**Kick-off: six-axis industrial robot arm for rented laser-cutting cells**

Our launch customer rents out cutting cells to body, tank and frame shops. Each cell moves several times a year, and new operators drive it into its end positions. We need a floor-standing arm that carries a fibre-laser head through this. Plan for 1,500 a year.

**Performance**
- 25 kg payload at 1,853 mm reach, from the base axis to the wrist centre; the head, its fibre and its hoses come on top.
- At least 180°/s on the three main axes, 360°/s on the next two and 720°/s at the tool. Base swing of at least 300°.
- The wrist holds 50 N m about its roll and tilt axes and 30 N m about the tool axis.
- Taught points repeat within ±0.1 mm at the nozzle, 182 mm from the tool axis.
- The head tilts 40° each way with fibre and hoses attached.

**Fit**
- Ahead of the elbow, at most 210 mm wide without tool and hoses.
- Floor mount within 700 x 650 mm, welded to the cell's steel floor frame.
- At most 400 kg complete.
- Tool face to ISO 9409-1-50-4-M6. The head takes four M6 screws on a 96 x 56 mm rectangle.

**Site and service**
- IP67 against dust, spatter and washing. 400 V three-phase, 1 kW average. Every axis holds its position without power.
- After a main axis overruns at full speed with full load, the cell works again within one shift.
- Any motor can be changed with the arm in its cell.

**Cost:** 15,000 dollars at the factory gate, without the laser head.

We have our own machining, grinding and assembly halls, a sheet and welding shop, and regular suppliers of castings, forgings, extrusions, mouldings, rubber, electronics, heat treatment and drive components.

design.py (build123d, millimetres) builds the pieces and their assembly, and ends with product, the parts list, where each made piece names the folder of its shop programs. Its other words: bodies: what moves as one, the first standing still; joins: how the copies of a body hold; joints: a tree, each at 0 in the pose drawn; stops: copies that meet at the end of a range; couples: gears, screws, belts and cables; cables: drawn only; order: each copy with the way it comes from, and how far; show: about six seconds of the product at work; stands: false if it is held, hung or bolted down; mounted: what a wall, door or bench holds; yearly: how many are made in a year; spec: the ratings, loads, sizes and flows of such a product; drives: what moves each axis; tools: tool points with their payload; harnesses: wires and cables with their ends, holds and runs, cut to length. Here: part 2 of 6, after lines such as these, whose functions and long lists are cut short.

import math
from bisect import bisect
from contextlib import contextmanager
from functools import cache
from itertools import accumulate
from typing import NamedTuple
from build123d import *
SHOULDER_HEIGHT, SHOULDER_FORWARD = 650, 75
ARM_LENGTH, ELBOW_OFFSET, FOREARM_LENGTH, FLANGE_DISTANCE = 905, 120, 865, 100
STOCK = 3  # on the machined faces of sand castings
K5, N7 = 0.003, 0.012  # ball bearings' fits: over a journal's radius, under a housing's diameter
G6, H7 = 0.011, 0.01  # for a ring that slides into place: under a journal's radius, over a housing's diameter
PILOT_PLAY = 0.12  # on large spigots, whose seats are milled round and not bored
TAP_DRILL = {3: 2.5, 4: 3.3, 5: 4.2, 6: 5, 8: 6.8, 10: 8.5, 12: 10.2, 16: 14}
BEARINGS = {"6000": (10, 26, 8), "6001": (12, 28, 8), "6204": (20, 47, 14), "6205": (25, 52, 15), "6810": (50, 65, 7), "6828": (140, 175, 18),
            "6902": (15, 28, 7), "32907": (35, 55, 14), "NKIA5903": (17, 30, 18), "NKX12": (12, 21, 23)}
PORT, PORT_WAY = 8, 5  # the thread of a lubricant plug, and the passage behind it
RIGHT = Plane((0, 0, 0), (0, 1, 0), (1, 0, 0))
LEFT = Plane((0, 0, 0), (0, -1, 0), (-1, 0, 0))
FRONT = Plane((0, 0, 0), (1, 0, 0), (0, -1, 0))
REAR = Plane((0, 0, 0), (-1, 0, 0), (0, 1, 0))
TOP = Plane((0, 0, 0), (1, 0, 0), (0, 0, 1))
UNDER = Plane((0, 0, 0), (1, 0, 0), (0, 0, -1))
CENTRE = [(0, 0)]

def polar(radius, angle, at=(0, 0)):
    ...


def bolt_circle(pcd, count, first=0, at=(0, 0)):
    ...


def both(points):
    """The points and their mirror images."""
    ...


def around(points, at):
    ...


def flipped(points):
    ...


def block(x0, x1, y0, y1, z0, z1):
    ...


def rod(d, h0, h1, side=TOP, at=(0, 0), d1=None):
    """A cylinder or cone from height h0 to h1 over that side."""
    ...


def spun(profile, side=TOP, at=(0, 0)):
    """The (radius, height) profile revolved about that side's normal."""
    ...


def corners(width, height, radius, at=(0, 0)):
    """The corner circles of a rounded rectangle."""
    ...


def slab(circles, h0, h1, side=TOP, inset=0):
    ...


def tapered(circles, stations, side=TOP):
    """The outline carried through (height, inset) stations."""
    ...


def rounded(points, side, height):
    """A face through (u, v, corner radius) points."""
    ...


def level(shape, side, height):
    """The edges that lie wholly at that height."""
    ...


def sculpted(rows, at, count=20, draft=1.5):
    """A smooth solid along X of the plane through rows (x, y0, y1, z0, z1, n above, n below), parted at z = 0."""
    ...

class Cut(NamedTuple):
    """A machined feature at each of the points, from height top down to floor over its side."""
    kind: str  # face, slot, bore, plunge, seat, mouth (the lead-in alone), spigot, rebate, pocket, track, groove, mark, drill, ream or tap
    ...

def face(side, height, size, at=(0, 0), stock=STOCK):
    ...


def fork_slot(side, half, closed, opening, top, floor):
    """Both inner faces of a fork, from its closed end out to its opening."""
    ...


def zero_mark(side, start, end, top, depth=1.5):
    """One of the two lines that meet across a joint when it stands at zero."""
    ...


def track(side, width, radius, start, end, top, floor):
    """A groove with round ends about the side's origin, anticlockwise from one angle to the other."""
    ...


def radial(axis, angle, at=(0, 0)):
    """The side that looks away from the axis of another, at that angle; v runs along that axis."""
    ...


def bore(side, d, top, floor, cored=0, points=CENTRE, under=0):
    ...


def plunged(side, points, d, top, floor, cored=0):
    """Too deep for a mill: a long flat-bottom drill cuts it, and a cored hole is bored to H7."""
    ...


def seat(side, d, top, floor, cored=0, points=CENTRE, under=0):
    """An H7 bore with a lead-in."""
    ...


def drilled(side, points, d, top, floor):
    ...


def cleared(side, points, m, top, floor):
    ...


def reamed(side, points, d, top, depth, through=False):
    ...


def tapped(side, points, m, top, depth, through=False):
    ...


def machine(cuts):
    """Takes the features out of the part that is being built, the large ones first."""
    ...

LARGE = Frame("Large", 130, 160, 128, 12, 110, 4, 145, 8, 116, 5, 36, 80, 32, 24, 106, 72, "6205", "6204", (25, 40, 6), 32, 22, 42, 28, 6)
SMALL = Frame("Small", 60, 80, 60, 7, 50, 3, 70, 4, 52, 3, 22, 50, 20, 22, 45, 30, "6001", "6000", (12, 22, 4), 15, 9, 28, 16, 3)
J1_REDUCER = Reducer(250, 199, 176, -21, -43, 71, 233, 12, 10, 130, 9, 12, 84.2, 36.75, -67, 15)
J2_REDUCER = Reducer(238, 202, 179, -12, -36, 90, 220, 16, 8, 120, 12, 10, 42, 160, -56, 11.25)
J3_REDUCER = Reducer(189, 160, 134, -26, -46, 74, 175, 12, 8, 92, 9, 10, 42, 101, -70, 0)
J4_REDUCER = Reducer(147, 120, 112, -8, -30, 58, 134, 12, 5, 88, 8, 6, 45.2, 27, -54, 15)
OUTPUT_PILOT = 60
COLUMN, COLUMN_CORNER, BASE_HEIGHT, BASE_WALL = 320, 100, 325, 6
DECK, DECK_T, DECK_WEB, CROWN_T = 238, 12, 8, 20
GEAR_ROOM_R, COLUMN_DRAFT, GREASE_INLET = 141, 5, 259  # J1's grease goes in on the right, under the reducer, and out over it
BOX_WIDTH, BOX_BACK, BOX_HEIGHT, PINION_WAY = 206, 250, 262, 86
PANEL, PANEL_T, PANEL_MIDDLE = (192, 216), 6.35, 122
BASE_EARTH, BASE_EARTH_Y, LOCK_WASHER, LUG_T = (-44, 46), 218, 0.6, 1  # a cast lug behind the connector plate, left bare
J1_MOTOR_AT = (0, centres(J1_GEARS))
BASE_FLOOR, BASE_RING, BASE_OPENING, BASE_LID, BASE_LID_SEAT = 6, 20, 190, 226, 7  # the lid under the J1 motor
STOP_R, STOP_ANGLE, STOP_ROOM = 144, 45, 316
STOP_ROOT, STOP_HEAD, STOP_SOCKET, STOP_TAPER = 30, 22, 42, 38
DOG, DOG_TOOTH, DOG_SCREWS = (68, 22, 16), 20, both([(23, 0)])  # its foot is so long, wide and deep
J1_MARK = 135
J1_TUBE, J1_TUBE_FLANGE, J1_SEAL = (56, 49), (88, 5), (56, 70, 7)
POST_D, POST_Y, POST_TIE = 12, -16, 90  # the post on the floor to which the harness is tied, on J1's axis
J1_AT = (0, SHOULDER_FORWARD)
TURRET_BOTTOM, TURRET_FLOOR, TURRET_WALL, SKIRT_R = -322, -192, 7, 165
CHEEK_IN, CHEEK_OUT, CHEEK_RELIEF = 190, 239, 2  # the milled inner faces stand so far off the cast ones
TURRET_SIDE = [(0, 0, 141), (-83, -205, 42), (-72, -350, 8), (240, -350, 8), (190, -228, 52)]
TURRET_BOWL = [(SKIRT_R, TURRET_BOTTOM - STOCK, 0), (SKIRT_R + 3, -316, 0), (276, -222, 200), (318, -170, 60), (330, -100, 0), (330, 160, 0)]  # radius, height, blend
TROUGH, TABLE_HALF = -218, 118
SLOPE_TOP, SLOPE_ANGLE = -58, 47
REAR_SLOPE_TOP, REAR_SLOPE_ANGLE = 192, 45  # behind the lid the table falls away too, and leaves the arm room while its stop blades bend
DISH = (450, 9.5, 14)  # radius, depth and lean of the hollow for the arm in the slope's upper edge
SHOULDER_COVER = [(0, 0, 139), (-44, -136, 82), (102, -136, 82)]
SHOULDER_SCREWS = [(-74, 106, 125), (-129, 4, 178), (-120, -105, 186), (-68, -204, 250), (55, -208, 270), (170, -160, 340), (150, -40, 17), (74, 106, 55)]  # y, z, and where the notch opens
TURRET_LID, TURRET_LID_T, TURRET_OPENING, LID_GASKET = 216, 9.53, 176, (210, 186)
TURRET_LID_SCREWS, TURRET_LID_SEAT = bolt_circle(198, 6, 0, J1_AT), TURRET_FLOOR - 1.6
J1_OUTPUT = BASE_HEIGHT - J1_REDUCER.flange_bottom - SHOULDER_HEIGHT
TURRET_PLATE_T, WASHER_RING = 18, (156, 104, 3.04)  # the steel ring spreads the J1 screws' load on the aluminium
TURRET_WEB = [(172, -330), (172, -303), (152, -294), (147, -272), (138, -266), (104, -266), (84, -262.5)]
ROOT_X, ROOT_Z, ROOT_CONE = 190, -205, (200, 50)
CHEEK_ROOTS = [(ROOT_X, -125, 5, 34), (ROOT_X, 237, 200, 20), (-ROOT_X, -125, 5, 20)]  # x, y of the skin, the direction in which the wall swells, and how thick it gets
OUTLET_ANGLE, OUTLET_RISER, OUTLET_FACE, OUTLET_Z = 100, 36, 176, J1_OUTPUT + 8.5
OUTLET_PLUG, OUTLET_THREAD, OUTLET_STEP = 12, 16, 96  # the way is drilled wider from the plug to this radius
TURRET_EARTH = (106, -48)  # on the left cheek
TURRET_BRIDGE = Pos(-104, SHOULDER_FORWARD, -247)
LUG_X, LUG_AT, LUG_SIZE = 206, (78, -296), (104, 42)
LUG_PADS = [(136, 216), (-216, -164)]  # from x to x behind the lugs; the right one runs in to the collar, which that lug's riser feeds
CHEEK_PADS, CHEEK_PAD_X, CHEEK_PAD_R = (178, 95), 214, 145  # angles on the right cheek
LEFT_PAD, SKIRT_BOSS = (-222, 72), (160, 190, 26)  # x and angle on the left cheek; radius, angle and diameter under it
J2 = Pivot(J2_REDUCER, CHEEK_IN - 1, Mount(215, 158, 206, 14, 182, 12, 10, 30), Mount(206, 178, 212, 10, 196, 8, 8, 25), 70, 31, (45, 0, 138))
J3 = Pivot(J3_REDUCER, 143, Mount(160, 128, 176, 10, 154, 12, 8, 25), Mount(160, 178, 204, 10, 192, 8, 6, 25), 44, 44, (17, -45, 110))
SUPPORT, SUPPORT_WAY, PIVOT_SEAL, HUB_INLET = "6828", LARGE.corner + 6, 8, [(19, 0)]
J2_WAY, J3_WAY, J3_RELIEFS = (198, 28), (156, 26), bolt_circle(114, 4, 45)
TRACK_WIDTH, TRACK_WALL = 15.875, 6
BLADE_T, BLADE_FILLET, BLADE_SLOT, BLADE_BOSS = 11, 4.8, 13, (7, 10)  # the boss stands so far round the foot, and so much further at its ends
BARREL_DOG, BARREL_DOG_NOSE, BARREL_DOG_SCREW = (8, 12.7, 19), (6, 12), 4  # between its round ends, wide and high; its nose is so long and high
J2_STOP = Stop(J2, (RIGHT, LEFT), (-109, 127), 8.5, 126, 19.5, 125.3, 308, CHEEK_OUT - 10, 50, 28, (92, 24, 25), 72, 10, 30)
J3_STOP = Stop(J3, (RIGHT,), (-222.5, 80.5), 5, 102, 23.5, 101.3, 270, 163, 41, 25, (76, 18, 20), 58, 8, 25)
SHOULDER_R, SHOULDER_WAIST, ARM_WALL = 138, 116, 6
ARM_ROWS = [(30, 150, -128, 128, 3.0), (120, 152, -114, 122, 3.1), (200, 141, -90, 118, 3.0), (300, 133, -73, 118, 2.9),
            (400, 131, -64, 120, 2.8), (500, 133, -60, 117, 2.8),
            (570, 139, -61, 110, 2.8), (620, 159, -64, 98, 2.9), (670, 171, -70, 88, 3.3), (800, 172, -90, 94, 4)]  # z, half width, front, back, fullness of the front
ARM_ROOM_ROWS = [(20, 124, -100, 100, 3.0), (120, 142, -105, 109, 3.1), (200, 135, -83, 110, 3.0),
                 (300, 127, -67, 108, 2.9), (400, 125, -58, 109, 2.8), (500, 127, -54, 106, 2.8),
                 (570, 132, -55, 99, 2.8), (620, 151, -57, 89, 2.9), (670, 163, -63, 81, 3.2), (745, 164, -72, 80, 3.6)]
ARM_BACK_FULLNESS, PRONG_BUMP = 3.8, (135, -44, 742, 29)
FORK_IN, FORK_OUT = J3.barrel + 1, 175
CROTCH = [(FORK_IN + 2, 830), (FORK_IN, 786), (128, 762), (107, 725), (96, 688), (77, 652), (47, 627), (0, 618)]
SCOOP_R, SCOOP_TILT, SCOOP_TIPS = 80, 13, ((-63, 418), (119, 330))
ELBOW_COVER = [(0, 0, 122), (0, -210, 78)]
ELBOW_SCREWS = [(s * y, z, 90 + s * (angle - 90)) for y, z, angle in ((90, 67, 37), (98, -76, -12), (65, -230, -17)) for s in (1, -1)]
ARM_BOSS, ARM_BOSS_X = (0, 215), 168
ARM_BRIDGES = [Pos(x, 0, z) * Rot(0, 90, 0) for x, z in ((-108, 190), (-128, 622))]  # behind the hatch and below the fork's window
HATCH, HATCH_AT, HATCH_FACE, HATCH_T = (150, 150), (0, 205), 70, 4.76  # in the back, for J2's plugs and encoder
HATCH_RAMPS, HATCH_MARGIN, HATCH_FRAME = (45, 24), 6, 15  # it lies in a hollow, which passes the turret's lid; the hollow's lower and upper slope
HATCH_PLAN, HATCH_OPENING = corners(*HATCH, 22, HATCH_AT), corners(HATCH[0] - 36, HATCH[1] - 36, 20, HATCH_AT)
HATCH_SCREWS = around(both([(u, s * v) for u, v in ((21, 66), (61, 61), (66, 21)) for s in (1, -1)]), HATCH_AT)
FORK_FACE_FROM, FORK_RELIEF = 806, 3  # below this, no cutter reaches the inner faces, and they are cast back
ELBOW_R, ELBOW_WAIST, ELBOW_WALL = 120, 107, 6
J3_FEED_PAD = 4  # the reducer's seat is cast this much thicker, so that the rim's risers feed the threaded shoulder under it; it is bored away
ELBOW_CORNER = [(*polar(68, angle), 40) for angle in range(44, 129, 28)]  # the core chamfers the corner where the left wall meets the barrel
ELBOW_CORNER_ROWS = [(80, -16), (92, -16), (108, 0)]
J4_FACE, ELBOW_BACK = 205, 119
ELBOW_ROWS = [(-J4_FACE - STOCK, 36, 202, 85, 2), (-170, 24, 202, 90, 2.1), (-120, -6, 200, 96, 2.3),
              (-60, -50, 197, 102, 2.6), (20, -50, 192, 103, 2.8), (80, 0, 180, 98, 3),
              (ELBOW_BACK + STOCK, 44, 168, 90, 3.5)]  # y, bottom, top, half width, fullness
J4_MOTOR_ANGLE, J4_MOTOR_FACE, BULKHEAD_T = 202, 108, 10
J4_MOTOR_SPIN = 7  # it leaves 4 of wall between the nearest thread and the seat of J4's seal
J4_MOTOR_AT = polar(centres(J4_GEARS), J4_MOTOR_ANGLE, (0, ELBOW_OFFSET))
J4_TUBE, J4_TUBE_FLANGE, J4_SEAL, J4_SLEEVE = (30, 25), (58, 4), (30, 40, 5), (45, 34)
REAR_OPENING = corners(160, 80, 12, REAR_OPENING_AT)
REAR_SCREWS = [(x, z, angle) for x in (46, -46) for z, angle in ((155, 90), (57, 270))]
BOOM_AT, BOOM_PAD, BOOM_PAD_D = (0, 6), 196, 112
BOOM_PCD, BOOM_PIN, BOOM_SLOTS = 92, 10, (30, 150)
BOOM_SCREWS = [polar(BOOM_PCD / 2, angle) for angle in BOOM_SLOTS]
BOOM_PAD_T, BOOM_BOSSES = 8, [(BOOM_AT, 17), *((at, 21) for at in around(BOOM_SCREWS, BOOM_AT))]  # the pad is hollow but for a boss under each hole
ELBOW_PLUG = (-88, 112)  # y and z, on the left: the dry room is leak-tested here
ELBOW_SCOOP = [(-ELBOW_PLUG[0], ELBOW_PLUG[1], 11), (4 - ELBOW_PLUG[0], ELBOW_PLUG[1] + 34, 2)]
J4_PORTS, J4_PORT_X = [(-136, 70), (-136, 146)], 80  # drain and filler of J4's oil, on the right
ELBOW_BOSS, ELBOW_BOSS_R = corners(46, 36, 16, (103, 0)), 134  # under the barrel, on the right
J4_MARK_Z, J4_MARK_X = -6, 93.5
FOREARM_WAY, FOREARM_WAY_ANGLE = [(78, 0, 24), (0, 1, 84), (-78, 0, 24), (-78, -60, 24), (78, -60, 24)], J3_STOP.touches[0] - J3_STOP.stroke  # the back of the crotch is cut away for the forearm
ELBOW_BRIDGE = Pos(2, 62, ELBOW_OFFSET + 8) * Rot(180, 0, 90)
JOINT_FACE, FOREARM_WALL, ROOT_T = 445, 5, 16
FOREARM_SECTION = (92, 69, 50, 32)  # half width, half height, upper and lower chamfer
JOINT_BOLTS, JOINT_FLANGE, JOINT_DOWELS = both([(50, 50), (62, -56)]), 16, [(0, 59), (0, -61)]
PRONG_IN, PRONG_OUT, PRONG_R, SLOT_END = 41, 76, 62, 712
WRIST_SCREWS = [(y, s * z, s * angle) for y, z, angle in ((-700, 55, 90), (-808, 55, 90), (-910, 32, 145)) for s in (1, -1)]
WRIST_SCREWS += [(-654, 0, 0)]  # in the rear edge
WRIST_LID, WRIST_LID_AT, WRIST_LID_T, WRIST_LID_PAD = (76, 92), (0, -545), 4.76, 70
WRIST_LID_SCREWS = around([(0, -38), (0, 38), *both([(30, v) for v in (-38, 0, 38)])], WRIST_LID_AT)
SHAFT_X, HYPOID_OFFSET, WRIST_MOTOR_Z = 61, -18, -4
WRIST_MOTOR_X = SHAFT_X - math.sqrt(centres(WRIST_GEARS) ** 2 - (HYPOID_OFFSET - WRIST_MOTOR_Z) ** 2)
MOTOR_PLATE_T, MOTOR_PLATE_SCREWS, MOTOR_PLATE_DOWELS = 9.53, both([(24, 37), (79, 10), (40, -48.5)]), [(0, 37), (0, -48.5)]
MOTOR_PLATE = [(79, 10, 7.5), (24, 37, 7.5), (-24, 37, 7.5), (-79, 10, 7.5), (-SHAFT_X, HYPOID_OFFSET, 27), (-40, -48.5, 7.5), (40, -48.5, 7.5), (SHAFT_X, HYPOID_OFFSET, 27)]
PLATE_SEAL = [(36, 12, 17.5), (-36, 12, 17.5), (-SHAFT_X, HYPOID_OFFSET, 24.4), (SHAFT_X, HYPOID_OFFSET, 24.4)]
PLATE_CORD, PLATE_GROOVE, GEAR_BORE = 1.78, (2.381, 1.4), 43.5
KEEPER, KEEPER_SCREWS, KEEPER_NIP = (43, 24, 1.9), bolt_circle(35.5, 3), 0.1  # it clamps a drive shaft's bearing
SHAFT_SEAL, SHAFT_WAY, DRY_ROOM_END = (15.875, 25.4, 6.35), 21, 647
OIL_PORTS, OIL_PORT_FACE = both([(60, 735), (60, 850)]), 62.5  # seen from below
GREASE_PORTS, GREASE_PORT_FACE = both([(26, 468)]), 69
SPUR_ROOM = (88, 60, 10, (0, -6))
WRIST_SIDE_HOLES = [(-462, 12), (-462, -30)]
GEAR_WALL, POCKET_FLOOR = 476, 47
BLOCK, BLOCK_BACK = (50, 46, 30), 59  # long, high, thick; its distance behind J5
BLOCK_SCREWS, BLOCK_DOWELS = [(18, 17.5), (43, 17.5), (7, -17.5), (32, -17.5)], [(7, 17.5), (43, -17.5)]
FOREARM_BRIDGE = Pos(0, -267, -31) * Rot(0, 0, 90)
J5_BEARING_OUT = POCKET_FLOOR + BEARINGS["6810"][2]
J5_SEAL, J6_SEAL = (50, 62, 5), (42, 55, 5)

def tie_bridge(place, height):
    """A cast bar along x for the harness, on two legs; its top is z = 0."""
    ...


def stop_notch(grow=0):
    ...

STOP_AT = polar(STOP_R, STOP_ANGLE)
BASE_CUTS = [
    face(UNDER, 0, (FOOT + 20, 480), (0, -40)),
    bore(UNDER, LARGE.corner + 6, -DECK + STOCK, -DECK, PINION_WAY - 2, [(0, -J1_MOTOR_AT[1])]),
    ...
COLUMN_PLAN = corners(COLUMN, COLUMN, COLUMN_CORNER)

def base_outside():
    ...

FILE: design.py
@cache
def base_room():
    ring, web = BASE_HEIGHT - CROWN_T, DECK + DECK_T - DECK_WEB
    with BuildPart() as part:
        add(tapered(COLUMN_PLAN, [(BASE_FLOOR, BASE_WALL), (web, BASE_WALL + 4)]))
        add(slab(corners(BOX_WIDTH - 12, 130, 8, (0, BOX_BACK - 12 - 65)), BASE_FLOOR, web))
        add(rod(BASE_LID + 12, 0, BASE_RING, at=J1_MOTOR_AT), mode=Mode.SUBTRACT)
        add(rod(BASE_OPENING, -STOCK - 1, BASE_RING + 1, at=J1_MOTOR_AT))
        add(slab([(*BASE_EARTH, 9), (BASE_EARTH[0], 10, 9)], BASE_EARTH_Y - 18, BASE_EARTH_Y, REAR), mode=Mode.SUBTRACT)
        add(slab(corners(BOX_WIDTH - 12, 78, 8, (0, BOX_BACK - 12 - 39)), web - 1, BOX_HEIGHT - BASE_WALL - 1))
        add([rod(d, DECK - 2, BOX_HEIGHT, at=at) for d, at in ((LARGE.corner + 12, J1_MOTOR_AT), (J1_SEAL[1] + 14, CENTRE[0]))], mode=Mode.SUBTRACT)
        add(slab(corners(PANEL[0] - 40, PANEL[1] - 40, 10, (0, PANEL_MIDDLE)), BOX_BACK - 30, BOX_BACK + 12, REAR))
        add(slab([(0, 0, GEAR_ROOM_R), (*J1_MOTOR_AT, 43)], DECK + DECK_T, ring))
        add([stop_notch(BASE_WALL), rod(STOP_ROOT + 6, DECK - 2, DECK + DECK_T, at=STOP_AT)], mode=Mode.SUBTRACT)
        add(rod(J1_REDUCER.spigot - 2 * STOCK, ring - 1, BASE_HEIGHT + STOCK + 1))
        add([rod(60, DECK - STOCK, ring), rod(PINION_WAY - 0.5, DECK - STOCK, DECK + DECK_T + 1, at=J1_MOTOR_AT)])
        add([rod(POST_D, 0, POST_TIE + 18, at=(0, POST_Y)), rod(POST_D + 8, POST_TIE + 14, POST_TIE + 22, at=(0, POST_Y - 3))], mode=Mode.SUBTRACT)
    return part.part


def make_base():
    with BuildPart() as part:
        add(base_outside())
        add(base_room(), mode=Mode.SUBTRACT)
        machine(BASE_CUTS)
    return part.part


# ---------------------------------------------------------------- turret
def pivot_cuts(side, mount, inner, outer, at=(0, 0)):
    """The recess and pilot bore for a hub or trunnion in one cheek."""
    return [bore(side, mount.flange + 2, outer, mount.floor, mount.flange - 4, [at], mount.pilot - 2 * STOCK),
            seat(side, mount.pilot, mount.floor, inner - 1, mount.pilot - 2 * STOCK, [at]),
            tapped(side, around(mount.points, at), mount.screw, mount.floor, mount.floor - inner, through=True)]


def pivot_room(pivot, outer, at=(0, 0)):
    """The cores for them in both cheeks."""
    return [rod(d, inner, outer + STOCK + 1, side, at) for side, mount in pivot.mounts
            for d, inner in ((mount.pilot - 2 * STOCK, pivot.barrel - STOCK - 1), (mount.flange - 4, mount.floor + STOCK))]


def blade_seats(stop, inner, outer, thread, through=False, at=(0, 0)):
    """The pocket for each stop blade's foot, its slot and its threads."""
    pitch, wide, _ = stop.foot
    return [cut for side in stop.sides for cut in (
        Cut("pocket", side, stop.plan(side, pitch, wide, at), 0.03, outer, stop.seat),
        Cut("pocket", side, stop.plan(side, stop.slot - BLADE_SLOT, BLADE_SLOT, at), 0, stop.seat, inner - 1),
        tapped(side, [p[:2] for p in stop.plan(side, pitch, wide, at)], stop.screw, stop.seat, thread, through))]


def blade_bosses(stop, outer, at=(0, 0)):
    """The metal round those seats, which runs into the ring of the hub or trunnion."""
    (pitch, wide, _), (wall, ends) = stop.foot, BLADE_BOSS
    return [slab([(*at, stop.radius / 2), *stop.plan(side, pitch + 2 * ends, wide + 2 * wall, at)[::-1]], stop.pivot.barrel, outer + STOCK + 1, side) for side in stop.sides]


def cheek_pad(angle, x=CHEEK_PAD_X):
    """The side to which a pad on a cheek looks."""
    return Plane((x, 0, 0), (1, 0, 0), (0, *polar(1, angle)))


TURRET_PLATE = J1_OUTPUT + TURRET_PLATE_T
J1_UNDER = [(0, -SHOULDER_FORWARD)]
J1_TUBE_SCREWS = bolt_circle(76, 3, 0)
OUTLET_SIDE = radial(TOP, OUTLET_ANGLE, J1_AT)
DOG_SEAT, DOG_AT, DOG_SPIN = TURRET_BOTTOM + 12, polar(STOP_R, 180 - STOP_ANGLE, J1_UNDER[0]), 90 - STOP_ANGLE  # seen from below
DOG_FLOOR, DOG_HOLES = DOG_SEAT + DOG[2], [polar(u, DOG_SPIN, DOG_AT) for u, _ in DOG_SCREWS]
CHEEK_R, CHEEK_FACE_R, CHEEK_EDGE = TURRET_SIDE[0][2], 143, 7
TURRET_CUTS = [
    face(UNDER, -TURRET_BOTTOM, (2 * SKIRT_R + 20, 2 * SKIRT_R + 20), J1_UNDER[0]),
    bore(UNDER, STOP_ROOM, -TURRET_BOTTOM, -DOG_SEAT, J1_REDUCER.outside + 6, J1_UNDER),
    Cut("pocket", UNDER, [(*p, DOG[1] / 2) for p in DOG_HOLES], 0.03, -DOG_SEAT, -DOG_FLOOR),
    tapped(UNDER, DOG_HOLES, 8, -DOG_FLOOR, 20),
    zero_mark(UNDER, *(polar(radius, -J1_MARK, J1_UNDER[0]) for radius in (155, 169)), -TURRET_BOTTOM, 3),
    fork_slot(TOP, CHEEK_IN, -CHEEK_FACE_R - 2, CHEEK_FACE_R + 2, CHEEK_R, -CHEEK_FACE_R - 1),
    zero_mark(TOP, (-CHEEK_IN, 0), (-CHEEK_IN - 16, 0), CHEEK_R),
    bore(UNDER, J1_REDUCER.outside + 12, -DOG_SEAT, -J1_OUTPUT + 3, J1_REDUCER.outside + 6, J1_UNDER, J1_TUBE[0] - 6),
    seat(UNDER, J1_REDUCER.carrier + PILOT_PLAY, -J1_OUTPUT + 3, -J1_OUTPUT, J1_TUBE[0] - 6, J1_UNDER),
    bore(TOP, TURRET_LID + 4, TURRET_FLOOR + STOCK, TURRET_LID_SEAT, TURRET_OPENING, [J1_AT]),
    bore(TOP, 158, TURRET_PLATE + STOCK, TURRET_PLATE, J1_TUBE[0] - 6, [J1_AT]),
    seat(TOP, J1_TUBE[0], TURRET_PLATE, J1_OUTPUT - 1, J1_TUBE[0] - 6, [J1_AT]),
    cleared(TOP, bolt_circle(J1_REDUCER.output_pcd, J1_REDUCER.output_screws, 0, J1_AT), 12, TURRET_PLATE, J1_OUTPUT),
    tapped(TOP, [(u, v + SHOULDER_FORWARD) for u, v in J1_TUBE_SCREWS], 4, TURRET_PLATE, 9),
    plunged(UNDER, [polar(OUTLET_RISER, -OUTLET_ANGLE, J1_UNDER[0])], 8, -J1_OUTPUT, -OUTLET_Z - 4),
    tapped(OUTLET_SIDE, [(0, OUTLET_Z)], OUTLET_PLUG, OUTLET_FACE, OUTLET_THREAD)._replace(pilot=OUTLET_FACE - OUTLET_THREAD - OUTLET_STEP),
    drilled(OUTLET_SIDE, [(0, OUTLET_Z)], TAP_DRILL[PORT], OUTLET_STEP, OUTLET_RISER),
    tapped(TOP, TURRET_LID_SCREWS, 5, TURRET_LID_SEAT, 10),
    *[cut for (side, mount), s in zip(J2.mounts, (1, -1)) for cut in (
        face(side, CHEEK_OUT, (420, 420), (s * 50, -60)),
        *pivot_cuts(side, mount, CHEEK_IN, CHEEK_OUT),
        tapped(side, [(s * y, z) for y, z, _ in SHOULDER_SCREWS], 6, CHEEK_OUT, 12),
        tapped(side, [(s * (LUG_AT[0] + u), LUG_AT[1] - 4) for u in (-34, 34)], 10, LUG_X, 16))],
    tapped(LEFT, [TURRET_EARTH], 4, CHEEK_OUT, 9),
    *blade_seats(J2_STOP, CHEEK_IN, CHEEK_OUT, 24),
    *[tapped(cheek_pad(angle), [(0, -16), (0, 16)], 8, CHEEK_PAD_R, 13) for angle in CHEEK_PADS],
]
SLOPE = Pos(0, SLOPE_TOP, TURRET_FLOOR) * Rot(SLOPE_ANGLE, 0, 0)
REAR_SLOPE = Pos(0, REAR_SLOPE_TOP, TURRET_FLOOR) * Rot(0, 0, 180) * Rot(REAR_SLOPE_ANGLE, 0, 0)


def turret_gap(grow=0):
    """The room between the cheeks: a trough along each, and between them the table that carries the lid."""
    wall = CHEEK_IN + CHEEK_RELIEF + grow
    half = [(wall, 200, 0), (wall, TROUGH - grow, 28 + grow), (TABLE_HALF + 16 - grow / 2, TROUGH - grow, 14 + grow),
            (TABLE_HALF - grow / 2, TURRET_FLOOR - grow, 12 - grow)]
    return Solid.extrude(rounded(half + flipped(half)[::-1], FRONT, -300), (0, -600, 0))


def turret_ramp(slope, grow=0):
    half = [(TABLE_HALF + 56, 56 - 2 * grow, 0), (TABLE_HALF + grow / 2, -grow, 24)]
    return slope * Solid.extrude(rounded(half + flipped(half)[::-1], FRONT, -30), (0, -160, 0))


def turret_dish(grow=0):
    radius, depth, lean = DISH
    return SLOPE * Pos(0, 0, -depth) * Rot(-lean, 0, 0) * (rod(2 * (radius + grow), -30, 50, FRONT, (0, radius)) & block(-100, 100, -60, 40, -20, 40))


def turret_block(inset):
    """The bowl and the cheeks in one, so far under the skin."""
    rim = [(r - 1.4 * inset, max(z, TURRET_BOWL[0][1] + inset + 0.1 * k), blend * (not inset)) for k, (r, z, blend) in enumerate(TURRET_BOWL)]
    bowl = Solid.revolve(rounded([(0, rim[0][1], 0), *rim, (0, rim[-1][1], 0)], FRONT, 0), 360, Axis.Z).rotate(Axis.Z, 90).moved(Pos(*J1_AT))
    half = CHEEK_OUT + STOCK if not inset else CHEEK_OUT - 14
    return slab(TURRET_SIDE, -half, half, RIGHT, inset) & bowl


@cache
def turret_outside():
    with BuildPart() as part:
        add(turret_block(0))
        for hollow, blend in ((turret_gap(), CHEEK_EDGE), (turret_ramp(SLOPE), 6), (turret_ramp(REAR_SLOPE), 6)):
            add(hollow, mode=Mode.SUBTRACT)
            fillet(part.edges(Select.NEW), blend)
        add(turret_dish(), mode=Mode.SUBTRACT)
        for side, s in ((RIGHT, 1), (LEFT, -1)):
            add(tapered(corners(*LUG_SIZE, 10, (s * LUG_AT[0], LUG_AT[1])), [(140, -3), (LUG_X, 0)], side))  # lifting lugs
            flat = slab(TURRET_SIDE, s * CHEEK_IN - STOCK, s * CHEEK_IN + STOCK, RIGHT, CHEEK_EDGE + 0.5)
            add(flat & rod(2 * CHEEK_FACE_R, -CHEEK_OUT, CHEEK_OUT, RIGHT))  # stock on the inner face
        for angle in CHEEK_PADS:
            add(tapered([(0, 16, 15), (0, -16, 15)], [(CHEEK_PAD_R - 12, -3), (CHEEK_PAD_R, 0)], cheek_pad(angle)))
        add(tapered(corners(26, 36, 5), [(CHEEK_PAD_R - 12, -3), (CHEEK_PAD_R, 0)], cheek_pad(*LEFT_PAD[::-1])))
        add(rod(SKIRT_BOSS[2], TURRET_BOTTOM - 1, TURRET_BOTTOM + 24, at=polar(*SKIRT_BOSS[:2], J1_AT)))
        add(rod(28, OUTLET_FACE - 14, OUTLET_FACE, OUTLET_SIDE, (0, OUTLET_Z), 24))
    return part.part


@cache
def turret_room():
    with BuildPart() as part:
        add(turret_block(TURRET_WALL) & block(-300, 300, -300, 300, -306, -60))
        add([turret_gap(TURRET_WALL), turret_ramp(SLOPE, TURRET_WALL), turret_ramp(REAR_SLOPE, TURRET_WALL), turret_dish(TURRET_WALL)], mode=Mode.SUBTRACT)
        add(spun([(0, TURRET_WEB[0][1]), *TURRET_WEB, (0, TURRET_WEB[-1][1])], TOP, J1_AT), mode=Mode.SUBTRACT)
        add(slab([(*p, DOG[1] / 2 + 5) for p in DOG_HOLES], -DOG_FLOOR - 28, -DOG_SEAT, UNDER), mode=Mode.SUBTRACT)
        add(rod(20, OUTLET_STEP - 10, OUTLET_FACE, OUTLET_SIDE, (0, OUTLET_Z)), mode=Mode.SUBTRACT)
        add([rod(ROOT_CONE[0], 0, wall, radial(RIGHT, angle, (y, ROOT_Z)), (0, x), ROOT_CONE[1]) for x, y, angle, wall in CHEEK_ROOTS], mode=Mode.SUBTRACT)
        add([block(*span, LUG_AT[0] - 50, LUG_AT[0] + 50, -330, LUG_AT[1] + 10) for span in LUG_PADS], mode=Mode.SUBTRACT)
        for side, s in ((RIGHT, 1), (LEFT, -1)):
            add(slab(SHOULDER_COVER if s > 0 else flipped(SHOULDER_COVER)[::-1], CHEEK_IN + 24,
                     CHEEK_OUT + STOCK + 1, side, 22) & block(-300, 300, -200, 200, -300, -70))
        add([rod(mount.flange + 18, 0, 300, side) for side, mount in J2.mounts], mode=Mode.SUBTRACT)
        add(blade_bosses(J2_STOP, CHEEK_OUT), mode=Mode.SUBTRACT)
        add(rod(TURRET_LID + 8, TURRET_FLOOR - 15, TURRET_FLOOR, TOP, J1_AT), mode=Mode.SUBTRACT)
        add(rod(TURRET_OPENING, TURRET_PLATE + 10, TURRET_FLOOR + 10, TOP, J1_AT))
        add(rod(J1_TUBE[0] - 6, J1_OUTPUT - 10, TURRET_PLATE + 10, TOP, J1_AT))
        add(rod(J1_REDUCER.outside + 6, TURRET_BOTTOM - STOCK - 1, J1_OUTPUT - 3 - 2, TOP, J1_AT))
        add(pivot_room(J2, CHEEK_OUT))
        add(tie_bridge(TURRET_BRIDGE, 32), mode=Mode.SUBTRACT)
    return part.part


def make_turret():
    with BuildPart() as part:
        add(turret_outside())
        add(turret_room(), mode=Mode.SUBTRACT)
        machine(TURRET_CUTS)
    return part.part


# ---------------------------------------------------------------- lower arm
def barrel_cuts(pivot, way, pad=0):
    """Seats for the drive on the right, and for the support bearing and its seal on the left; the grease outlet."""
    drive, (_, outside, width), (height, _, skin) = pivot.reducer, BEARINGS[SUPPORT], pivot.outlet
    return [seat(RIGHT, drive.outside, pivot.barrel, pivot.shoulder, drive.outside - 2 * (STOCK + pad), under=way[0] - 2 * STOCK),
            bore(RIGHT, way[0], pivot.shoulder, pivot.shoulder - way[1], way[0] - 2 * STOCK),
            tapped(RIGHT, drive.case_points, drive.case_screw, pivot.shoulder, 18),
            tapped(pivot.outlet_side, [(0, pivot.motor + height)], PORT, skin + 1, skin + 1.5 - drive.outside / 2, through=True),
            seat(LEFT, outside - N7, pivot.barrel, pivot.barrel - PIVOT_SEAL - width, SUPPORT_WAY)]


def track_cuts(stop):
    """The track for each stop blade, and a thread for the dog at each of its ends."""
    return [cut for side in stop.sides for cut in (
        track(side, TRACK_WIDTH, stop.track_r, *stop.dogs(side), stop.pivot.barrel, stop.floor),
        tapped(side, [polar(stop.track_r, angle) for angle in stop.dogs(side)], BARREL_DOG_SCREW, stop.floor, 12))]


def barrel_room(pivot, way, waist, left, flare=0.48, pad=0):
    """The core along a barrel: waist is its radius in the middle, and from the share flare of its half length it widens to left at the trunnion's end;
    pad is more stock in the drive's seat."""
    drive, (_, outside, width) = pivot.reducer, BEARINGS[SUPPORT]
    end, wall = pivot.barrel + STOCK + 1, pivot.barrel - PIVOT_SEAL - width - 4
    return spun([(0, -end), (outside / 2 - STOCK, -end), (outside / 2 - STOCK, -wall - 10), (SUPPORT_WAY / 2, -wall - 7), (SUPPORT_WAY / 2, -wall),
                 (outside / 2 + 7, -wall), (outside / 2 + 10, -pivot.barrel + 9),
                 (left, -pivot.barrel + 9), (left, -0.72 * pivot.barrel - 8),
                 (waist, -flare * pivot.barrel), (waist, pivot.shoulder - 34), (way[0] / 2 - STOCK, pivot.shoulder - 23),
                 (way[0] / 2 - STOCK, pivot.shoulder + STOCK),
                 (drive.outside / 2 - STOCK - pad, pivot.shoulder + STOCK), (drive.outside / 2 - STOCK - pad, end), (0, end)], RIGHT)


ALONG_ARM = Plane((0, 0, 0), (0, 0, 1), (0, 1, 0))
J3_AT = (0, ARM_LENGTH)

ARM_CHEEK = [(y, z + ARM_LENGTH, r + 1) for y, z, r in ELBOW_COVER]
FORK_R = ARM_CHEEK[0][2]
ARM_CUTS = [
    face(RIGHT, J2.barrel, (2 * SHOULDER_R + 10, 2 * SHOULDER_R + 10)), face(LEFT, J2.barrel, (2 * SHOULDER_R + 10, 2 * SHOULDER_R + 10)),
    *barrel_cuts(J2, J2_WAY), *track_cuts(J2_STOP),
    zero_mark(LEFT, (0, SHOULDER_R - 7), (0, SHOULDER_R + 3), J2.barrel, 3),
    fork_slot(REAR, FORK_IN, FORK_FACE_FROM, ARM_LENGTH + FORK_R + 2, FORK_R + 1, -FORK_R - 1),
    zero_mark(REAR, (-FORK_IN + 2, ARM_LENGTH), (-FORK_IN - 12, ARM_LENGTH), FORK_R),
    face(REAR, HATCH_FACE, (2 * FORK_OUT, HATCH[1] + 4), HATCH_AT),
    tapped(REAR, HATCH_SCREWS, 5, HATCH_FACE, 10),
    *[cut for side, mount in J3.mounts for cut in (
        face(side, FORK_OUT, (260, 440), (0, ARM_LENGTH - 85)),
        *pivot_cuts(side, mount, FORK_IN, FORK_OUT, J3_AT),
        tapped(side, [(y, z + ARM_LENGTH) for y, z, _ in ELBOW_SCREWS], 6, FORK_OUT, 12))],
    *blade_seats(J3_STOP, FORK_IN, FORK_OUT, J3_STOP.seat - FORK_IN, True, J3_AT),
    tapped(RIGHT, [ARM_BOSS], 8, ARM_BOSS_X, 14),
]


def fork_gap(grow=0):
    """The room between the prongs, with the scoops that run down the front and the back."""
    right = [(x + grow * (1 if x > 60 else x / 60), z - grow * (1 - (x > 60) * 0.25)) for x, z in CROTCH]
    curve = Edge.make_spline([Vector(x, -200, z) for x, z in right + flipped(right)[-2::-1]])
    top = Wire.make_polygon([curve @ 1, (-right[0][0], -200, 1100), (right[0][0], -200, 1100), curve @ 0], close=False)
    scoops = [Pos(0, y + s * SCOOP_R, z) * Rot(s * SCOOP_TILT, 0, 0) * rod(2 * (SCOOP_R + grow), -120, 715 - z + grow)
              for s, (y, z) in zip((-1, 1), SCOOP_TIPS)]
    return [Solid.extrude(Face(Wire([curve, *top.edges()])), (0, 400, 0)), *scoops]


def forearm_way(grow=0):
    return Pos(0, 0, ARM_LENGTH) * Rot(FOREARM_WAY_ANGLE, 0, 0) * Pos(0, 0, ELBOW_OFFSET) * slab(FOREARM_WAY, J4_FACE - 55, JOINT_FACE, FRONT, -grow)


def shoulder_relief():
    """The middle of the barrel is cut back, to pass the turret's floor."""
    half = [(94, -SHOULDER_WAIST, 30), (115, 2 - SHOULDER_R, 36), (150, -2 - SHOULDER_R, 0), (150, -160, 0)]
    groove = rounded(half + flipped(half)[::-1], TOP, 0)
    sides = [Solid.extrude(groove.rotate(Axis.X, angle), (0, 0, 190)) for angle in (0, 180)]
    return Solid.revolve(groove, 180, Axis.X).fuse(*sides).clean()


def hatch_hollow(floor, grow=0):
    """The hollow across the arm's back, with its floor at that height."""
    ends = [(HATCH_AT[1] + s * (HATCH[1] / 2 + HATCH_MARGIN + grow * math.tan(math.radians(angle / 2))), s * angle) for s, angle in zip((-1, 1), HATCH_RAMPS)]
    low, high = ([(floor, z, 12 + grow), (SHOULDER_R + 12, z + (SHOULDER_R + 12 - floor) / math.tan(math.radians(angle)), 0)] for z, angle in ends)
    return Solid.extrude(rounded(low[::-1] + high, RIGHT, -J2.barrel), (2 * J2.barrel, 0, 0))


@cache
def arm_outside():
    with BuildPart() as part:
        add(sculpted([(z, -w, w, front, back, ARM_BACK_FULLNESS, n) for z, w, front, back, n in ARM_ROWS], ALONG_ARM, 24))
        for hollow in fork_gap()[::-1]:
            add(hollow, mode=Mode.SUBTRACT)
        fillet([e for e in part.edges() if SCOOP_TIPS[1][1] - 30 < (e @ 0.5).Z < CROTCH[1][1] and abs((e @ 0.5).Y) > 5], 8)
        add(forearm_way(), mode=Mode.SUBTRACT)
        add(rod(2 * SHOULDER_R, -J2.barrel - STOCK, J2.barrel + STOCK, RIGHT).rotate(Axis.X, 180))
        fillet(part.edges(Select.NEW), 30)
        add(shoulder_relief(), mode=Mode.SUBTRACT)
        add([slab(ARM_CHEEK, FORK_IN, FORK_OUT + STOCK, side) for side in (RIGHT, LEFT)])
        below = block(-FORK_OUT, FORK_OUT, -FORK_OUT, FORK_OUT, 0, FORK_FACE_FROM)
        add(rod(2 * FORK_R + 4, -FORK_IN - FORK_RELIEF, FORK_IN + FORK_RELIEF, RIGHT, J3_AT) & below, mode=Mode.SUBTRACT)
        add([rod(2 * FORK_R - 4, FORK_IN - STOCK, FORK_IN + STOCK, side, J3_AT) - below for side in (RIGHT, LEFT)])  # stock on the inner faces
        add(hatch_hollow(HATCH_FACE + STOCK), mode=Mode.SUBTRACT)
        x, y, z, r = PRONG_BUMP
        for s in (1, -1):  # the bosses inside the prongs
            add(Pos(s * x, y, z) * Rot(9, -s * 4, 0) * Solid.revolve(Face(Wire([Edge.make_three_point_arc((0, 0, r), (r * 0.6, 0, r * 0.8), (r, 0, 0)),
                    *Wire.make_polygon([(r, 0, 0), (10, 0, -95), (0, 0, -95), (0, 0, r)], close=False).edges()])), 360, Axis.Z))
        add(rod(46, 122, ARM_BOSS_X, RIGHT, ARM_BOSS, 34))
    return part.part


@cache
def arm_room():
    with BuildPart() as part:
        add(sculpted([(z, -w, w, front, back, ARM_BACK_FULLNESS, n) for z, w, front, back, n in ARM_ROOM_ROWS], ALONG_ARM, 20))
        add(fork_gap(ARM_WALL), mode=Mode.SUBTRACT)
        add(forearm_way(ARM_WALL + 1), mode=Mode.SUBTRACT)
        add(fork_gap(2 * ARM_WALL)[0] & block(90, 150, -120, 120, 675, 760), mode=Mode.SUBTRACT)  # twice as thick in the right prong, which takes J3's torque and the blow on its stop
        add(rod(J2_REDUCER.outside + 16, J2.shoulder - 23, J2.barrel, RIGHT), mode=Mode.SUBTRACT)
        add(hatch_hollow(HATCH_FACE - ARM_WALL, ARM_WALL), mode=Mode.SUBTRACT)
        # Beside the hatch the hollow's wall is as thick as the hatch's frame, and gives the arm back its stiffness
        add(hatch_hollow(HATCH_FACE - HATCH_FRAME, HATCH_FRAME) - block(-HATCH[0] / 2, HATCH[0] / 2, 0, ARM_LENGTH, 0, ARM_LENGTH), mode=Mode.SUBTRACT)
        add(slab(HATCH_PLAN, HATCH_FACE - HATCH_FRAME, SHOULDER_R, REAR, -3), mode=Mode.SUBTRACT)
        add(slab(HATCH_OPENING, HATCH_FACE - 20, HATCH_FACE + STOCK + 1, REAR))
        add(barrel_room(J2, J2_WAY, SHOULDER_WAIST - ARM_WALL - 1, SHOULDER_R - ARM_WALL - 1))
        # At the left end a ring takes the stop blade's track, and a boss under each of its ends the dog's thread
        inner, under = J2_STOP.track_r - TRACK_WIDTH / 2 - TRACK_WALL, J2_STOP.floor - TRACK_WALL
        add(spun([(inner, under), (SHOULDER_R, under), (SHOULDER_R, J2.barrel), (inner, J2.barrel)], LEFT), mode=Mode.SUBTRACT)
        add([rod(TRACK_WIDTH, under - 12, under, LEFT, polar(J2_STOP.track_r, angle)) for angle in J2_STOP.dogs(LEFT)], mode=Mode.SUBTRACT)
        for side in (RIGHT, LEFT):
            add(slab([(0, 748, 44), (0, 690, 40)], FORK_IN + 9, FORK_OUT + STOCK + 1, side))
            add(slab([(0, 700, 36), (0, 684, 34)], 122, FORK_IN + 12, side))
        add(blade_bosses(J3_STOP, FORK_OUT, J3_AT), mode=Mode.SUBTRACT)
        add(pivot_room(J3, FORK_OUT, J3_AT))
        add([tie_bridge(place, 34) for place in ARM_BRIDGES], mode=Mode.SUBTRACT)
    return part.part


def make_lower_arm():
    with BuildPart() as part:
        add(arm_outside())
        add(arm_room(), mode=Mode.SUBTRACT)
        machine(ARM_CUTS)
    return part.part


# ---------------------------------------------------------------- elbow housing
ALONG_ELBOW = Plane((0, 0, 0), (0, 1, 0), (1, 0, 0))
J4_AT = (0, ELBOW_OFFSET)
J4_SEAT = J4_FACE + J4_REDUCER.flange_bottom
J4_BULKHEAD = J4_MOTOR_FACE + BULKHEAD_T
J4_MOTOR_SCREWS, J4_MOTOR_PADS = (bolt_circle(pcd, 4, 45 + J4_MOTOR_SPIN, J4_MOTOR_AT) for pcd in (SMALL.mount_pcd, 61))
J4_MOTOR_LAND = bolt_circle(46, 12, 0, J4_MOTOR_AT)
ELBOW_PLUG_X = 90
ELBOW_CUTS = [
    face(RIGHT, J3.barrel, (2 * ELBOW_R + 10, 2 * ELBOW_R + 10)), face(LEFT, J3.barrel, (2 * ELBOW_R + 10, 2 * ELBOW_R + 10)),
    *barrel_cuts(J3, J3_WAY, J3_FEED_PAD), *track_cuts(J3_STOP),
    plunged(RIGHT, J3_RELIEFS, 50, J3.shoulder, J3.shoulder - J3_WAY[1] - 1),
    zero_mark(RIGHT, (ELBOW_R - 6, 0), (ELBOW_R + 3, 0), J3.barrel, 3),
    zero_mark(LEFT, (J4_FACE - 14, ELBOW_OFFSET + J4_MARK_Z), (J4_FACE, ELBOW_OFFSET + J4_MARK_Z), J4_MARK_X),
    plunged(RIGHT, J4_PORTS, 20, 96, J4_PORT_X),
    tapped(RIGHT, J4_PORTS, PORT, J4_PORT_X, 10, through=True),
    bore(LEFT, 24, 118, ELBOW_PLUG_X, 0, flipped([ELBOW_PLUG])),
    tapped(LEFT, flipped([ELBOW_PLUG]), 8, ELBOW_PLUG_X, 9, through=True),
    face(FRONT, J4_FACE - 1, (190, 190), J4_AT, STOCK + 1),
    bore(FRONT, J4_REDUCER.outside + 2, J4_FACE - 1, J4_SEAT, J4_REDUCER.outside + 2 - 2 * STOCK, [J4_AT], J4_REDUCER.spigot - 2 * STOCK),
    seat(FRONT, J4_REDUCER.spigot, J4_SEAT, J4_SEAT - 21, J4_REDUCER.spigot - 2 * STOCK, [J4_AT]),
    tapped(FRONT, around(J4_REDUCER.case_points, J4_AT), 5, J4_SEAT, 11),
    seat(FRONT, J4_SEAL[1], J4_BULKHEAD, J4_BULKHEAD - J4_SEAL[2], 34, [J4_AT]),
    face(REAR, ELBOW_BACK, (210, 170), (0, 118)),
    tapped(REAR, [p[:2] for p in REAR_SCREWS], 5, ELBOW_BACK, 10),
    plunged(REAR, flipped(J4_MOTOR_LAND + J4_MOTOR_PADS), 20, -J4_MOTOR_FACE + STOCK, -J4_MOTOR_FACE),
    plunged(REAR, flipped([J4_MOTOR_AT]), SMALL.spigot, -J4_MOTOR_FACE, -J4_BULKHEAD - 1, 44),
    tapped(REAR, flipped(J4_MOTOR_SCREWS), 4, -J4_MOTOR_FACE, BULKHEAD_T, through=True),
    face(TOP, BOOM_PAD, (BOOM_PAD_D + 6, BOOM_PAD_D + 6), BOOM_AT),
    tapped(TOP, around(BOOM_SCREWS, BOOM_AT), 8, BOOM_PAD, 14),
    reamed(TOP, [BOOM_AT], BOOM_PIN, BOOM_PAD, 11),
]


def elbow_body(wall=0):
    rows = [(y, low + wall * 1.15, high - wall, wall - w, w - wall, n, n) for y, low, high, w, n in ELBOW_ROWS]
    return sculpted(rows, ALONG_ELBOW, 14)


@cache
def elbow_outside():
    end = J3.barrel + STOCK
    with BuildPart() as part:
        with BuildSketch(Plane.XY.rotated((-90, 0, 0))):
            with BuildLine():
                ThreePointArc((-end, ELBOW_R + 1), (0, ELBOW_WAIST), (end, ELBOW_R + 1))
                Polyline((end, ELBOW_R + 1), (end, 0), (-end, 0), (-end, ELBOW_R + 1))
            make_face()
        revolve(axis=Axis.X)
        add(elbow_body())
        fillet([e for e in part.edges() if e.geom_type == GeomType.BSPLINE and all(ELBOW_WAIST - 1 < math.hypot((e @ t).Y, (e @ t).Z) < ELBOW_R and abs((e @ t).X) < 110 and (e @ t).Z > -90 for t in (0.05, 0.5, 0.95))], 22)
        add(rod(BOOM_PAD_D + 10, BOOM_PAD - 30, BOOM_PAD + STOCK, TOP, BOOM_AT, BOOM_PAD_D))
        add(tapered(ELBOW_BOSS, [(ELBOW_WAIST - 3, -6), (ELBOW_BOSS_R, 3)], UNDER))
        fillet(level(part.part, UNDER, ELBOW_BOSS_R), 9)
        add(slab(corners(26, 44, 4, (J4_FACE - 16, ELBOW_OFFSET + J4_MARK_Z)), 76, J4_MARK_X, LEFT))  # pad for the J4 zero mark
        add(tapered(ELBOW_SCOOP, [(ELBOW_PLUG_X + 2, 0), (ELBOW_PLUG_X + 16, -1)], LEFT), mode=Mode.SUBTRACT)
    return part.part


@cache
def elbow_room():
    with BuildPart() as part:
        add(elbow_body(ELBOW_WALL))
        add([block(-120, 120, y0, y1, -80, 220)
             for y0, y1 in ((-J4_FACE - 9, -J4_SEAT + 20), (-J4_BULKHEAD, -J4_MOTOR_FACE - 2), (ELBOW_BACK - 16, ELBOW_BACK + 9))], mode=Mode.SUBTRACT)
        add([rod(17, J4_MOTOR_FACE - 2, J4_BULKHEAD, FRONT, at) for at in J4_MOTOR_PADS], mode=Mode.SUBTRACT)
        add(rod(SMALL.square, J4_MOTOR_FACE - 2, J4_BULKHEAD, FRONT, J4_MOTOR_AT), mode=Mode.SUBTRACT)  # the land all round the motor's spigot
        # The oil plugs' bosses run forward into J4's ring, which feeds them
        add([slab([(y, z, 15), (20 - J4_SEAT, z, 15)], J4_PORT_X - 10, 110, RIGHT) for y, z in J4_PORTS], mode=Mode.SUBTRACT)
        add(rod(J3_REDUCER.outside + 14, J3.motor - 23, J3.barrel, RIGHT), mode=Mode.SUBTRACT)
        add(rod(BOOM_PAD_D, BOOM_PAD - 21, BOOM_PAD, TOP, BOOM_AT), mode=Mode.SUBTRACT)
        add(rod(BOOM_PAD_D - 12, BOOM_PAD - 22, BOOM_PAD - BOOM_PAD_T, TOP, BOOM_AT))
        add([rod(18, BOOM_PAD - deep, BOOM_PAD, TOP, at) for at, deep in BOOM_BOSSES], mode=Mode.SUBTRACT)
        add(slab(ELBOW_SCOOP, ELBOW_PLUG_X - 9, 110, LEFT, -6), mode=Mode.SUBTRACT)
        add(barrel_room(J3, J3_WAY, ELBOW_WAIST - ELBOW_WALL - 1, ELBOW_R - ELBOW_WALL - 5, 0.25, J3_FEED_PAD))
        add(tapered(ELBOW_CORNER, ELBOW_CORNER_ROWS, LEFT))
        add(spun([(0, J4_SEAT - 24), *[(d / 2 - STOCK, h) for d, h in ((J4_REDUCER.spigot, J4_SEAT - 24),
                (J4_REDUCER.spigot, J4_SEAT + 2), (J4_REDUCER.outside + 2, J4_SEAT + 2),
                                                                     (J4_REDUCER.outside + 2, J4_FACE + STOCK + 1))], (0, J4_FACE + STOCK + 1)], FRONT, J4_AT))
        add([rod(d, J4_MOTOR_FACE - 4, J4_BULKHEAD + 2, FRONT, at) for d, at in ((34, J4_AT), (44, J4_MOTOR_AT))])
        add(tie_bridge(ELBOW_BRIDGE, 62), mode=Mode.SUBTRACT)
        add(slab(REAR_OPENING, ELBOW_BACK - 20, ELBOW_BACK + STOCK + 1, REAR))
    return part.part


def make_elbow_housing():
    with BuildPart() as part:
        add(elbow_outside())
        add(elbow_room(), mode=Mode.SUBTRACT)
        machine(ELBOW_CUTS)
    return part.part


# ---------------------------------------------------------------- forearm
def eight_sided(half_width, half_height, upper, lower, y, inset=0):
    """The forearm's section at y; top and bottom are crowned, for draft."""
    w, h, a, b = half_width - inset, half_height - inset, upper - 0.586 * inset, lower - 0.586 * inset
    half = [(0, -h - 1), (w - b, -h + 0.4), (w, b - h), (w, h - a), (w - a, h - 0.4), (0, h + 1)]
    sheet = Face(Wire.make_polygon([(x, y, z) for x, z in half + flipped(half)[-2:0:-1]]))
    return sheet.fillet_2d(min(0.6 * lower, 18) - inset / 2, [v for v in sheet.vertices() if abs(v.X) > 1]).outer_wire()


def eight_sided_bar(y0, y1, inset=0):
    return Solid.extrude(Face(eight_sided(*FOREARM_SECTION, y0, inset)), (0, y1 - y0, 0))


FOREARM_ROOT = -J4_FACE - ROOT_T
J4_SCREWS, J4_TUBE_SCREWS = bolt_circle(J4_REDUCER.output_pcd, J4_REDUCER.output_screws, 22.5), bolt_circle(46, 3, 90)
FOREARM_CUTS = [
    face(REAR, -J4_FACE, (200, 190)),
    seat(REAR, OUTPUT_PILOT, -J4_FACE, -J4_FACE - 4, J4_TUBE[0] - 6),
    face(FRONT, JOINT_FACE, (200, 170)),
    bore(FRONT, J4_TUBE_FLANGE[0] + 2, -FOREARM_ROOT + 2, -FOREARM_ROOT, J4_TUBE[0] - 6),
    bore(FRONT, 12, -FOREARM_ROOT + 2, -FOREARM_ROOT, 0, J4_SCREWS),
    seat(FRONT, J4_TUBE[0], -FOREARM_ROOT, J4_FACE + 3, J4_TUBE[0] - 6),
    cleared(FRONT, J4_SCREWS, 6, -FOREARM_ROOT, J4_FACE),
    tapped(FRONT, J4_TUBE_SCREWS, 4, -FOREARM_ROOT, 7.5),
    tapped(FRONT, JOINT_BOLTS, 8, JOINT_FACE, 16),
    reamed(FRONT, JOINT_DOWELS, 6, JOINT_FACE, 9),
    Cut("rebate", FRONT, MOTOR_PLATE, 0.6, JOINT_FACE, JOINT_FACE - MOTOR_PLATE_T - 1.5),
    zero_mark(REAR, (J4_MARK_X - 7, J4_MARK_Z), (J4_MARK_X + 1, J4_MARK_Z), -J4_FACE, 4),
]


@cache
def forearm_outside():
    with BuildPart() as part:
        add(eight_sided_bar(-J4_FACE + STOCK, -JOINT_FACE - STOCK))
        add(spun([(0, J4_FACE - STOCK), (82, J4_FACE - STOCK), (82, J4_FACE + 14), (66, J4_FACE + 105), (0, J4_FACE + 105)], FRONT))
        add(slab(corners(16, 44, 2, (J4_FACE - STOCK + 8, J4_MARK_Z)), 88, J4_MARK_X, LEFT))  # pad for the J4 zero mark
    return part.part


@cache
def forearm_room():
    with BuildPart() as part:
        add(eight_sided_bar(FOREARM_ROOT - 2, -JOINT_FACE - STOCK - 1, FOREARM_WALL))
        add([rod(18, JOINT_FACE - 28, JOINT_FACE + 9, FRONT, at) for at in JOINT_BOLTS], mode=Mode.SUBTRACT)
        add([rod(14, JOINT_FACE - 18, JOINT_FACE + 9, FRONT, at) for at in JOINT_DOWELS], mode=Mode.SUBTRACT)
        add(tie_bridge(FOREARM_BRIDGE, 38), mode=Mode.SUBTRACT)
        add(rod(J4_TUBE[0] - 6, J4_FACE - STOCK - 1, J4_FACE + 30, FRONT))
    return part.part


def make_forearm():
    with BuildPart() as part:
        add(forearm_outside())
        add(forearm_room(), mode=Mode.SUBTRACT)
        machine(FOREARM_CUTS)
    return part.part


# ---------------------------------------------------------------- wrist body
J5_AT = (-FOREARM_LENGTH, 0)
DRIVE_SHAFTS = both([(SHAFT_X, HYPOID_OFFSET)])
WRIST_MOTORS = both([(WRIST_MOTOR_X, WRIST_MOTOR_Z)])
BLOCK_FRONT = -FOREARM_LENGTH + BLOCK_BACK
WRIST_SIDE = [(*J5_AT, PRONG_R), (-640, -42, 20), (-640, 42, 20)]
WRIST_POCKET = [(*J5_AT, 50), (-676, -35, 15), (-676, 35, 15)]
SEAL_FLOOR = GEAR_WALL + BEARINGS["6001"][2] + SHAFT_SEAL[2] + 1


def under_block(points, s):
    """Points of a pinion block on the right (1) or the left (-1) prong, where it lies upside down."""
    return [(s * (BLOCK_FRONT + u), HYPOID_OFFSET + s * v) for u, v in points]


SLOT_FACE_END = J5_AT[0] + 92
WRIST_CUTS = [
    face(REAR, -JOINT_FACE, (200, 170)),
    Cut("groove", REAR, PLATE_SEAL, PLATE_GROOVE[0], -JOINT_FACE, -JOINT_FACE - PLATE_GROOVE[1]),
    bore(REAR, GEAR_BORE, -JOINT_FACE, -GEAR_WALL - KEEPER_NIP, 0, DRIVE_SHAFTS),
    seat(REAR, BEARINGS["6001"][1] + H7, -GEAR_WALL - KEEPER_NIP, -GEAR_WALL - BEARINGS["6001"][2], 0, DRIVE_SHAFTS),
    tapped(REAR, both(around(KEEPER_SCREWS, DRIVE_SHAFTS[0])), 3, -GEAR_WALL - KEEPER_NIP, 7.5),
    seat(REAR, SHAFT_SEAL[1], -GEAR_WALL - BEARINGS["6001"][2], -SEAL_FLOOR, 0, DRIVE_SHAFTS),
    cleared(REAR, JOINT_BOLTS, 8, -JOINT_FACE, -JOINT_FACE - JOINT_FLANGE - 1),
    tapped(REAR, MOTOR_PLATE_SCREWS, 5, -JOINT_FACE, 10),
    reamed(REAR, JOINT_DOWELS + MOTOR_PLATE_DOWELS, 6, -JOINT_FACE, 8),
    fork_slot(TOP, PRONG_IN, SLOT_FACE_END, J5_AT[0] - PRONG_R - 3, PRONG_R + 2, -PRONG_R - 3),
    zero_mark(TOP, (PRONG_IN - 1, J5_AT[0]), (PRONG_IN + 12, J5_AT[0]), PRONG_R + 1),
    tapped(UNDER, OIL_PORTS, PORT, OIL_PORT_FACE + 0.3, OIL_PORT_FACE + 0.3 - WRIST_POCKET[0][2], through=True),
    tapped(UNDER, GREASE_PORTS, PORT, GREASE_PORT_FACE + 0.3, 11),
    drilled(UNDER, GREASE_PORTS, PORT_WAY, GREASE_PORT_FACE - 10, SPUR_ROOM[1] / 2 - SPUR_ROOM[3][1]),
    face(TOP, WRIST_LID_PAD, (WRIST_LID[0] + 8, WRIST_LID[1] + 8), WRIST_LID_AT),
    tapped(TOP, WRIST_LID_SCREWS, 4, WRIST_LID_PAD, 8),
    *[cut for side, s in ((RIGHT, 1), (LEFT, -1)) for cut in (
        face(side, PRONG_OUT, (300, 150), (s * -790, 0)),
        bore(side, 78, J5_BEARING_OUT + 2, J5_BEARING_OUT, 56, [(s * J5_AT[0], 0)]),
        seat(side, BEARINGS["6810"][1] + H7, J5_BEARING_OUT, POCKET_FLOOR, 56, [(s * J5_AT[0], 0)]),
        seat(side, J5_SEAL[1], POCKET_FLOOR, PRONG_IN - 1, 56, [(s * J5_AT[0], 0)]),
        bore(side, 60, POCKET_FLOOR + 2, POCKET_FLOOR, 0, under_block([(13, 0), (BLOCK[0] - 13, 0)], s)),
        tapped(side, under_block(BLOCK_SCREWS, s), 4, POCKET_FLOOR, POCKET_FLOOR - PRONG_IN, through=True),
        reamed(side, under_block(BLOCK_DOWELS, s), 6, POCKET_FLOOR, POCKET_FLOOR - PRONG_IN, through=True),
        tapped(side, [(s * y, z) for y, z in WRIST_SIDE_HOLES], 4, FOREARM_SECTION[0], 6),
        tapped(side, [(s * y, z) for y, z, _ in WRIST_SCREWS], 4, PRONG_OUT, 9))],
]
WRIST_NECK = [(-JOINT_FACE + STOCK, *FOREARM_SECTION), (-560, 92, 67, 48, 31), (-646, 74, 64.5, 14, 12)]
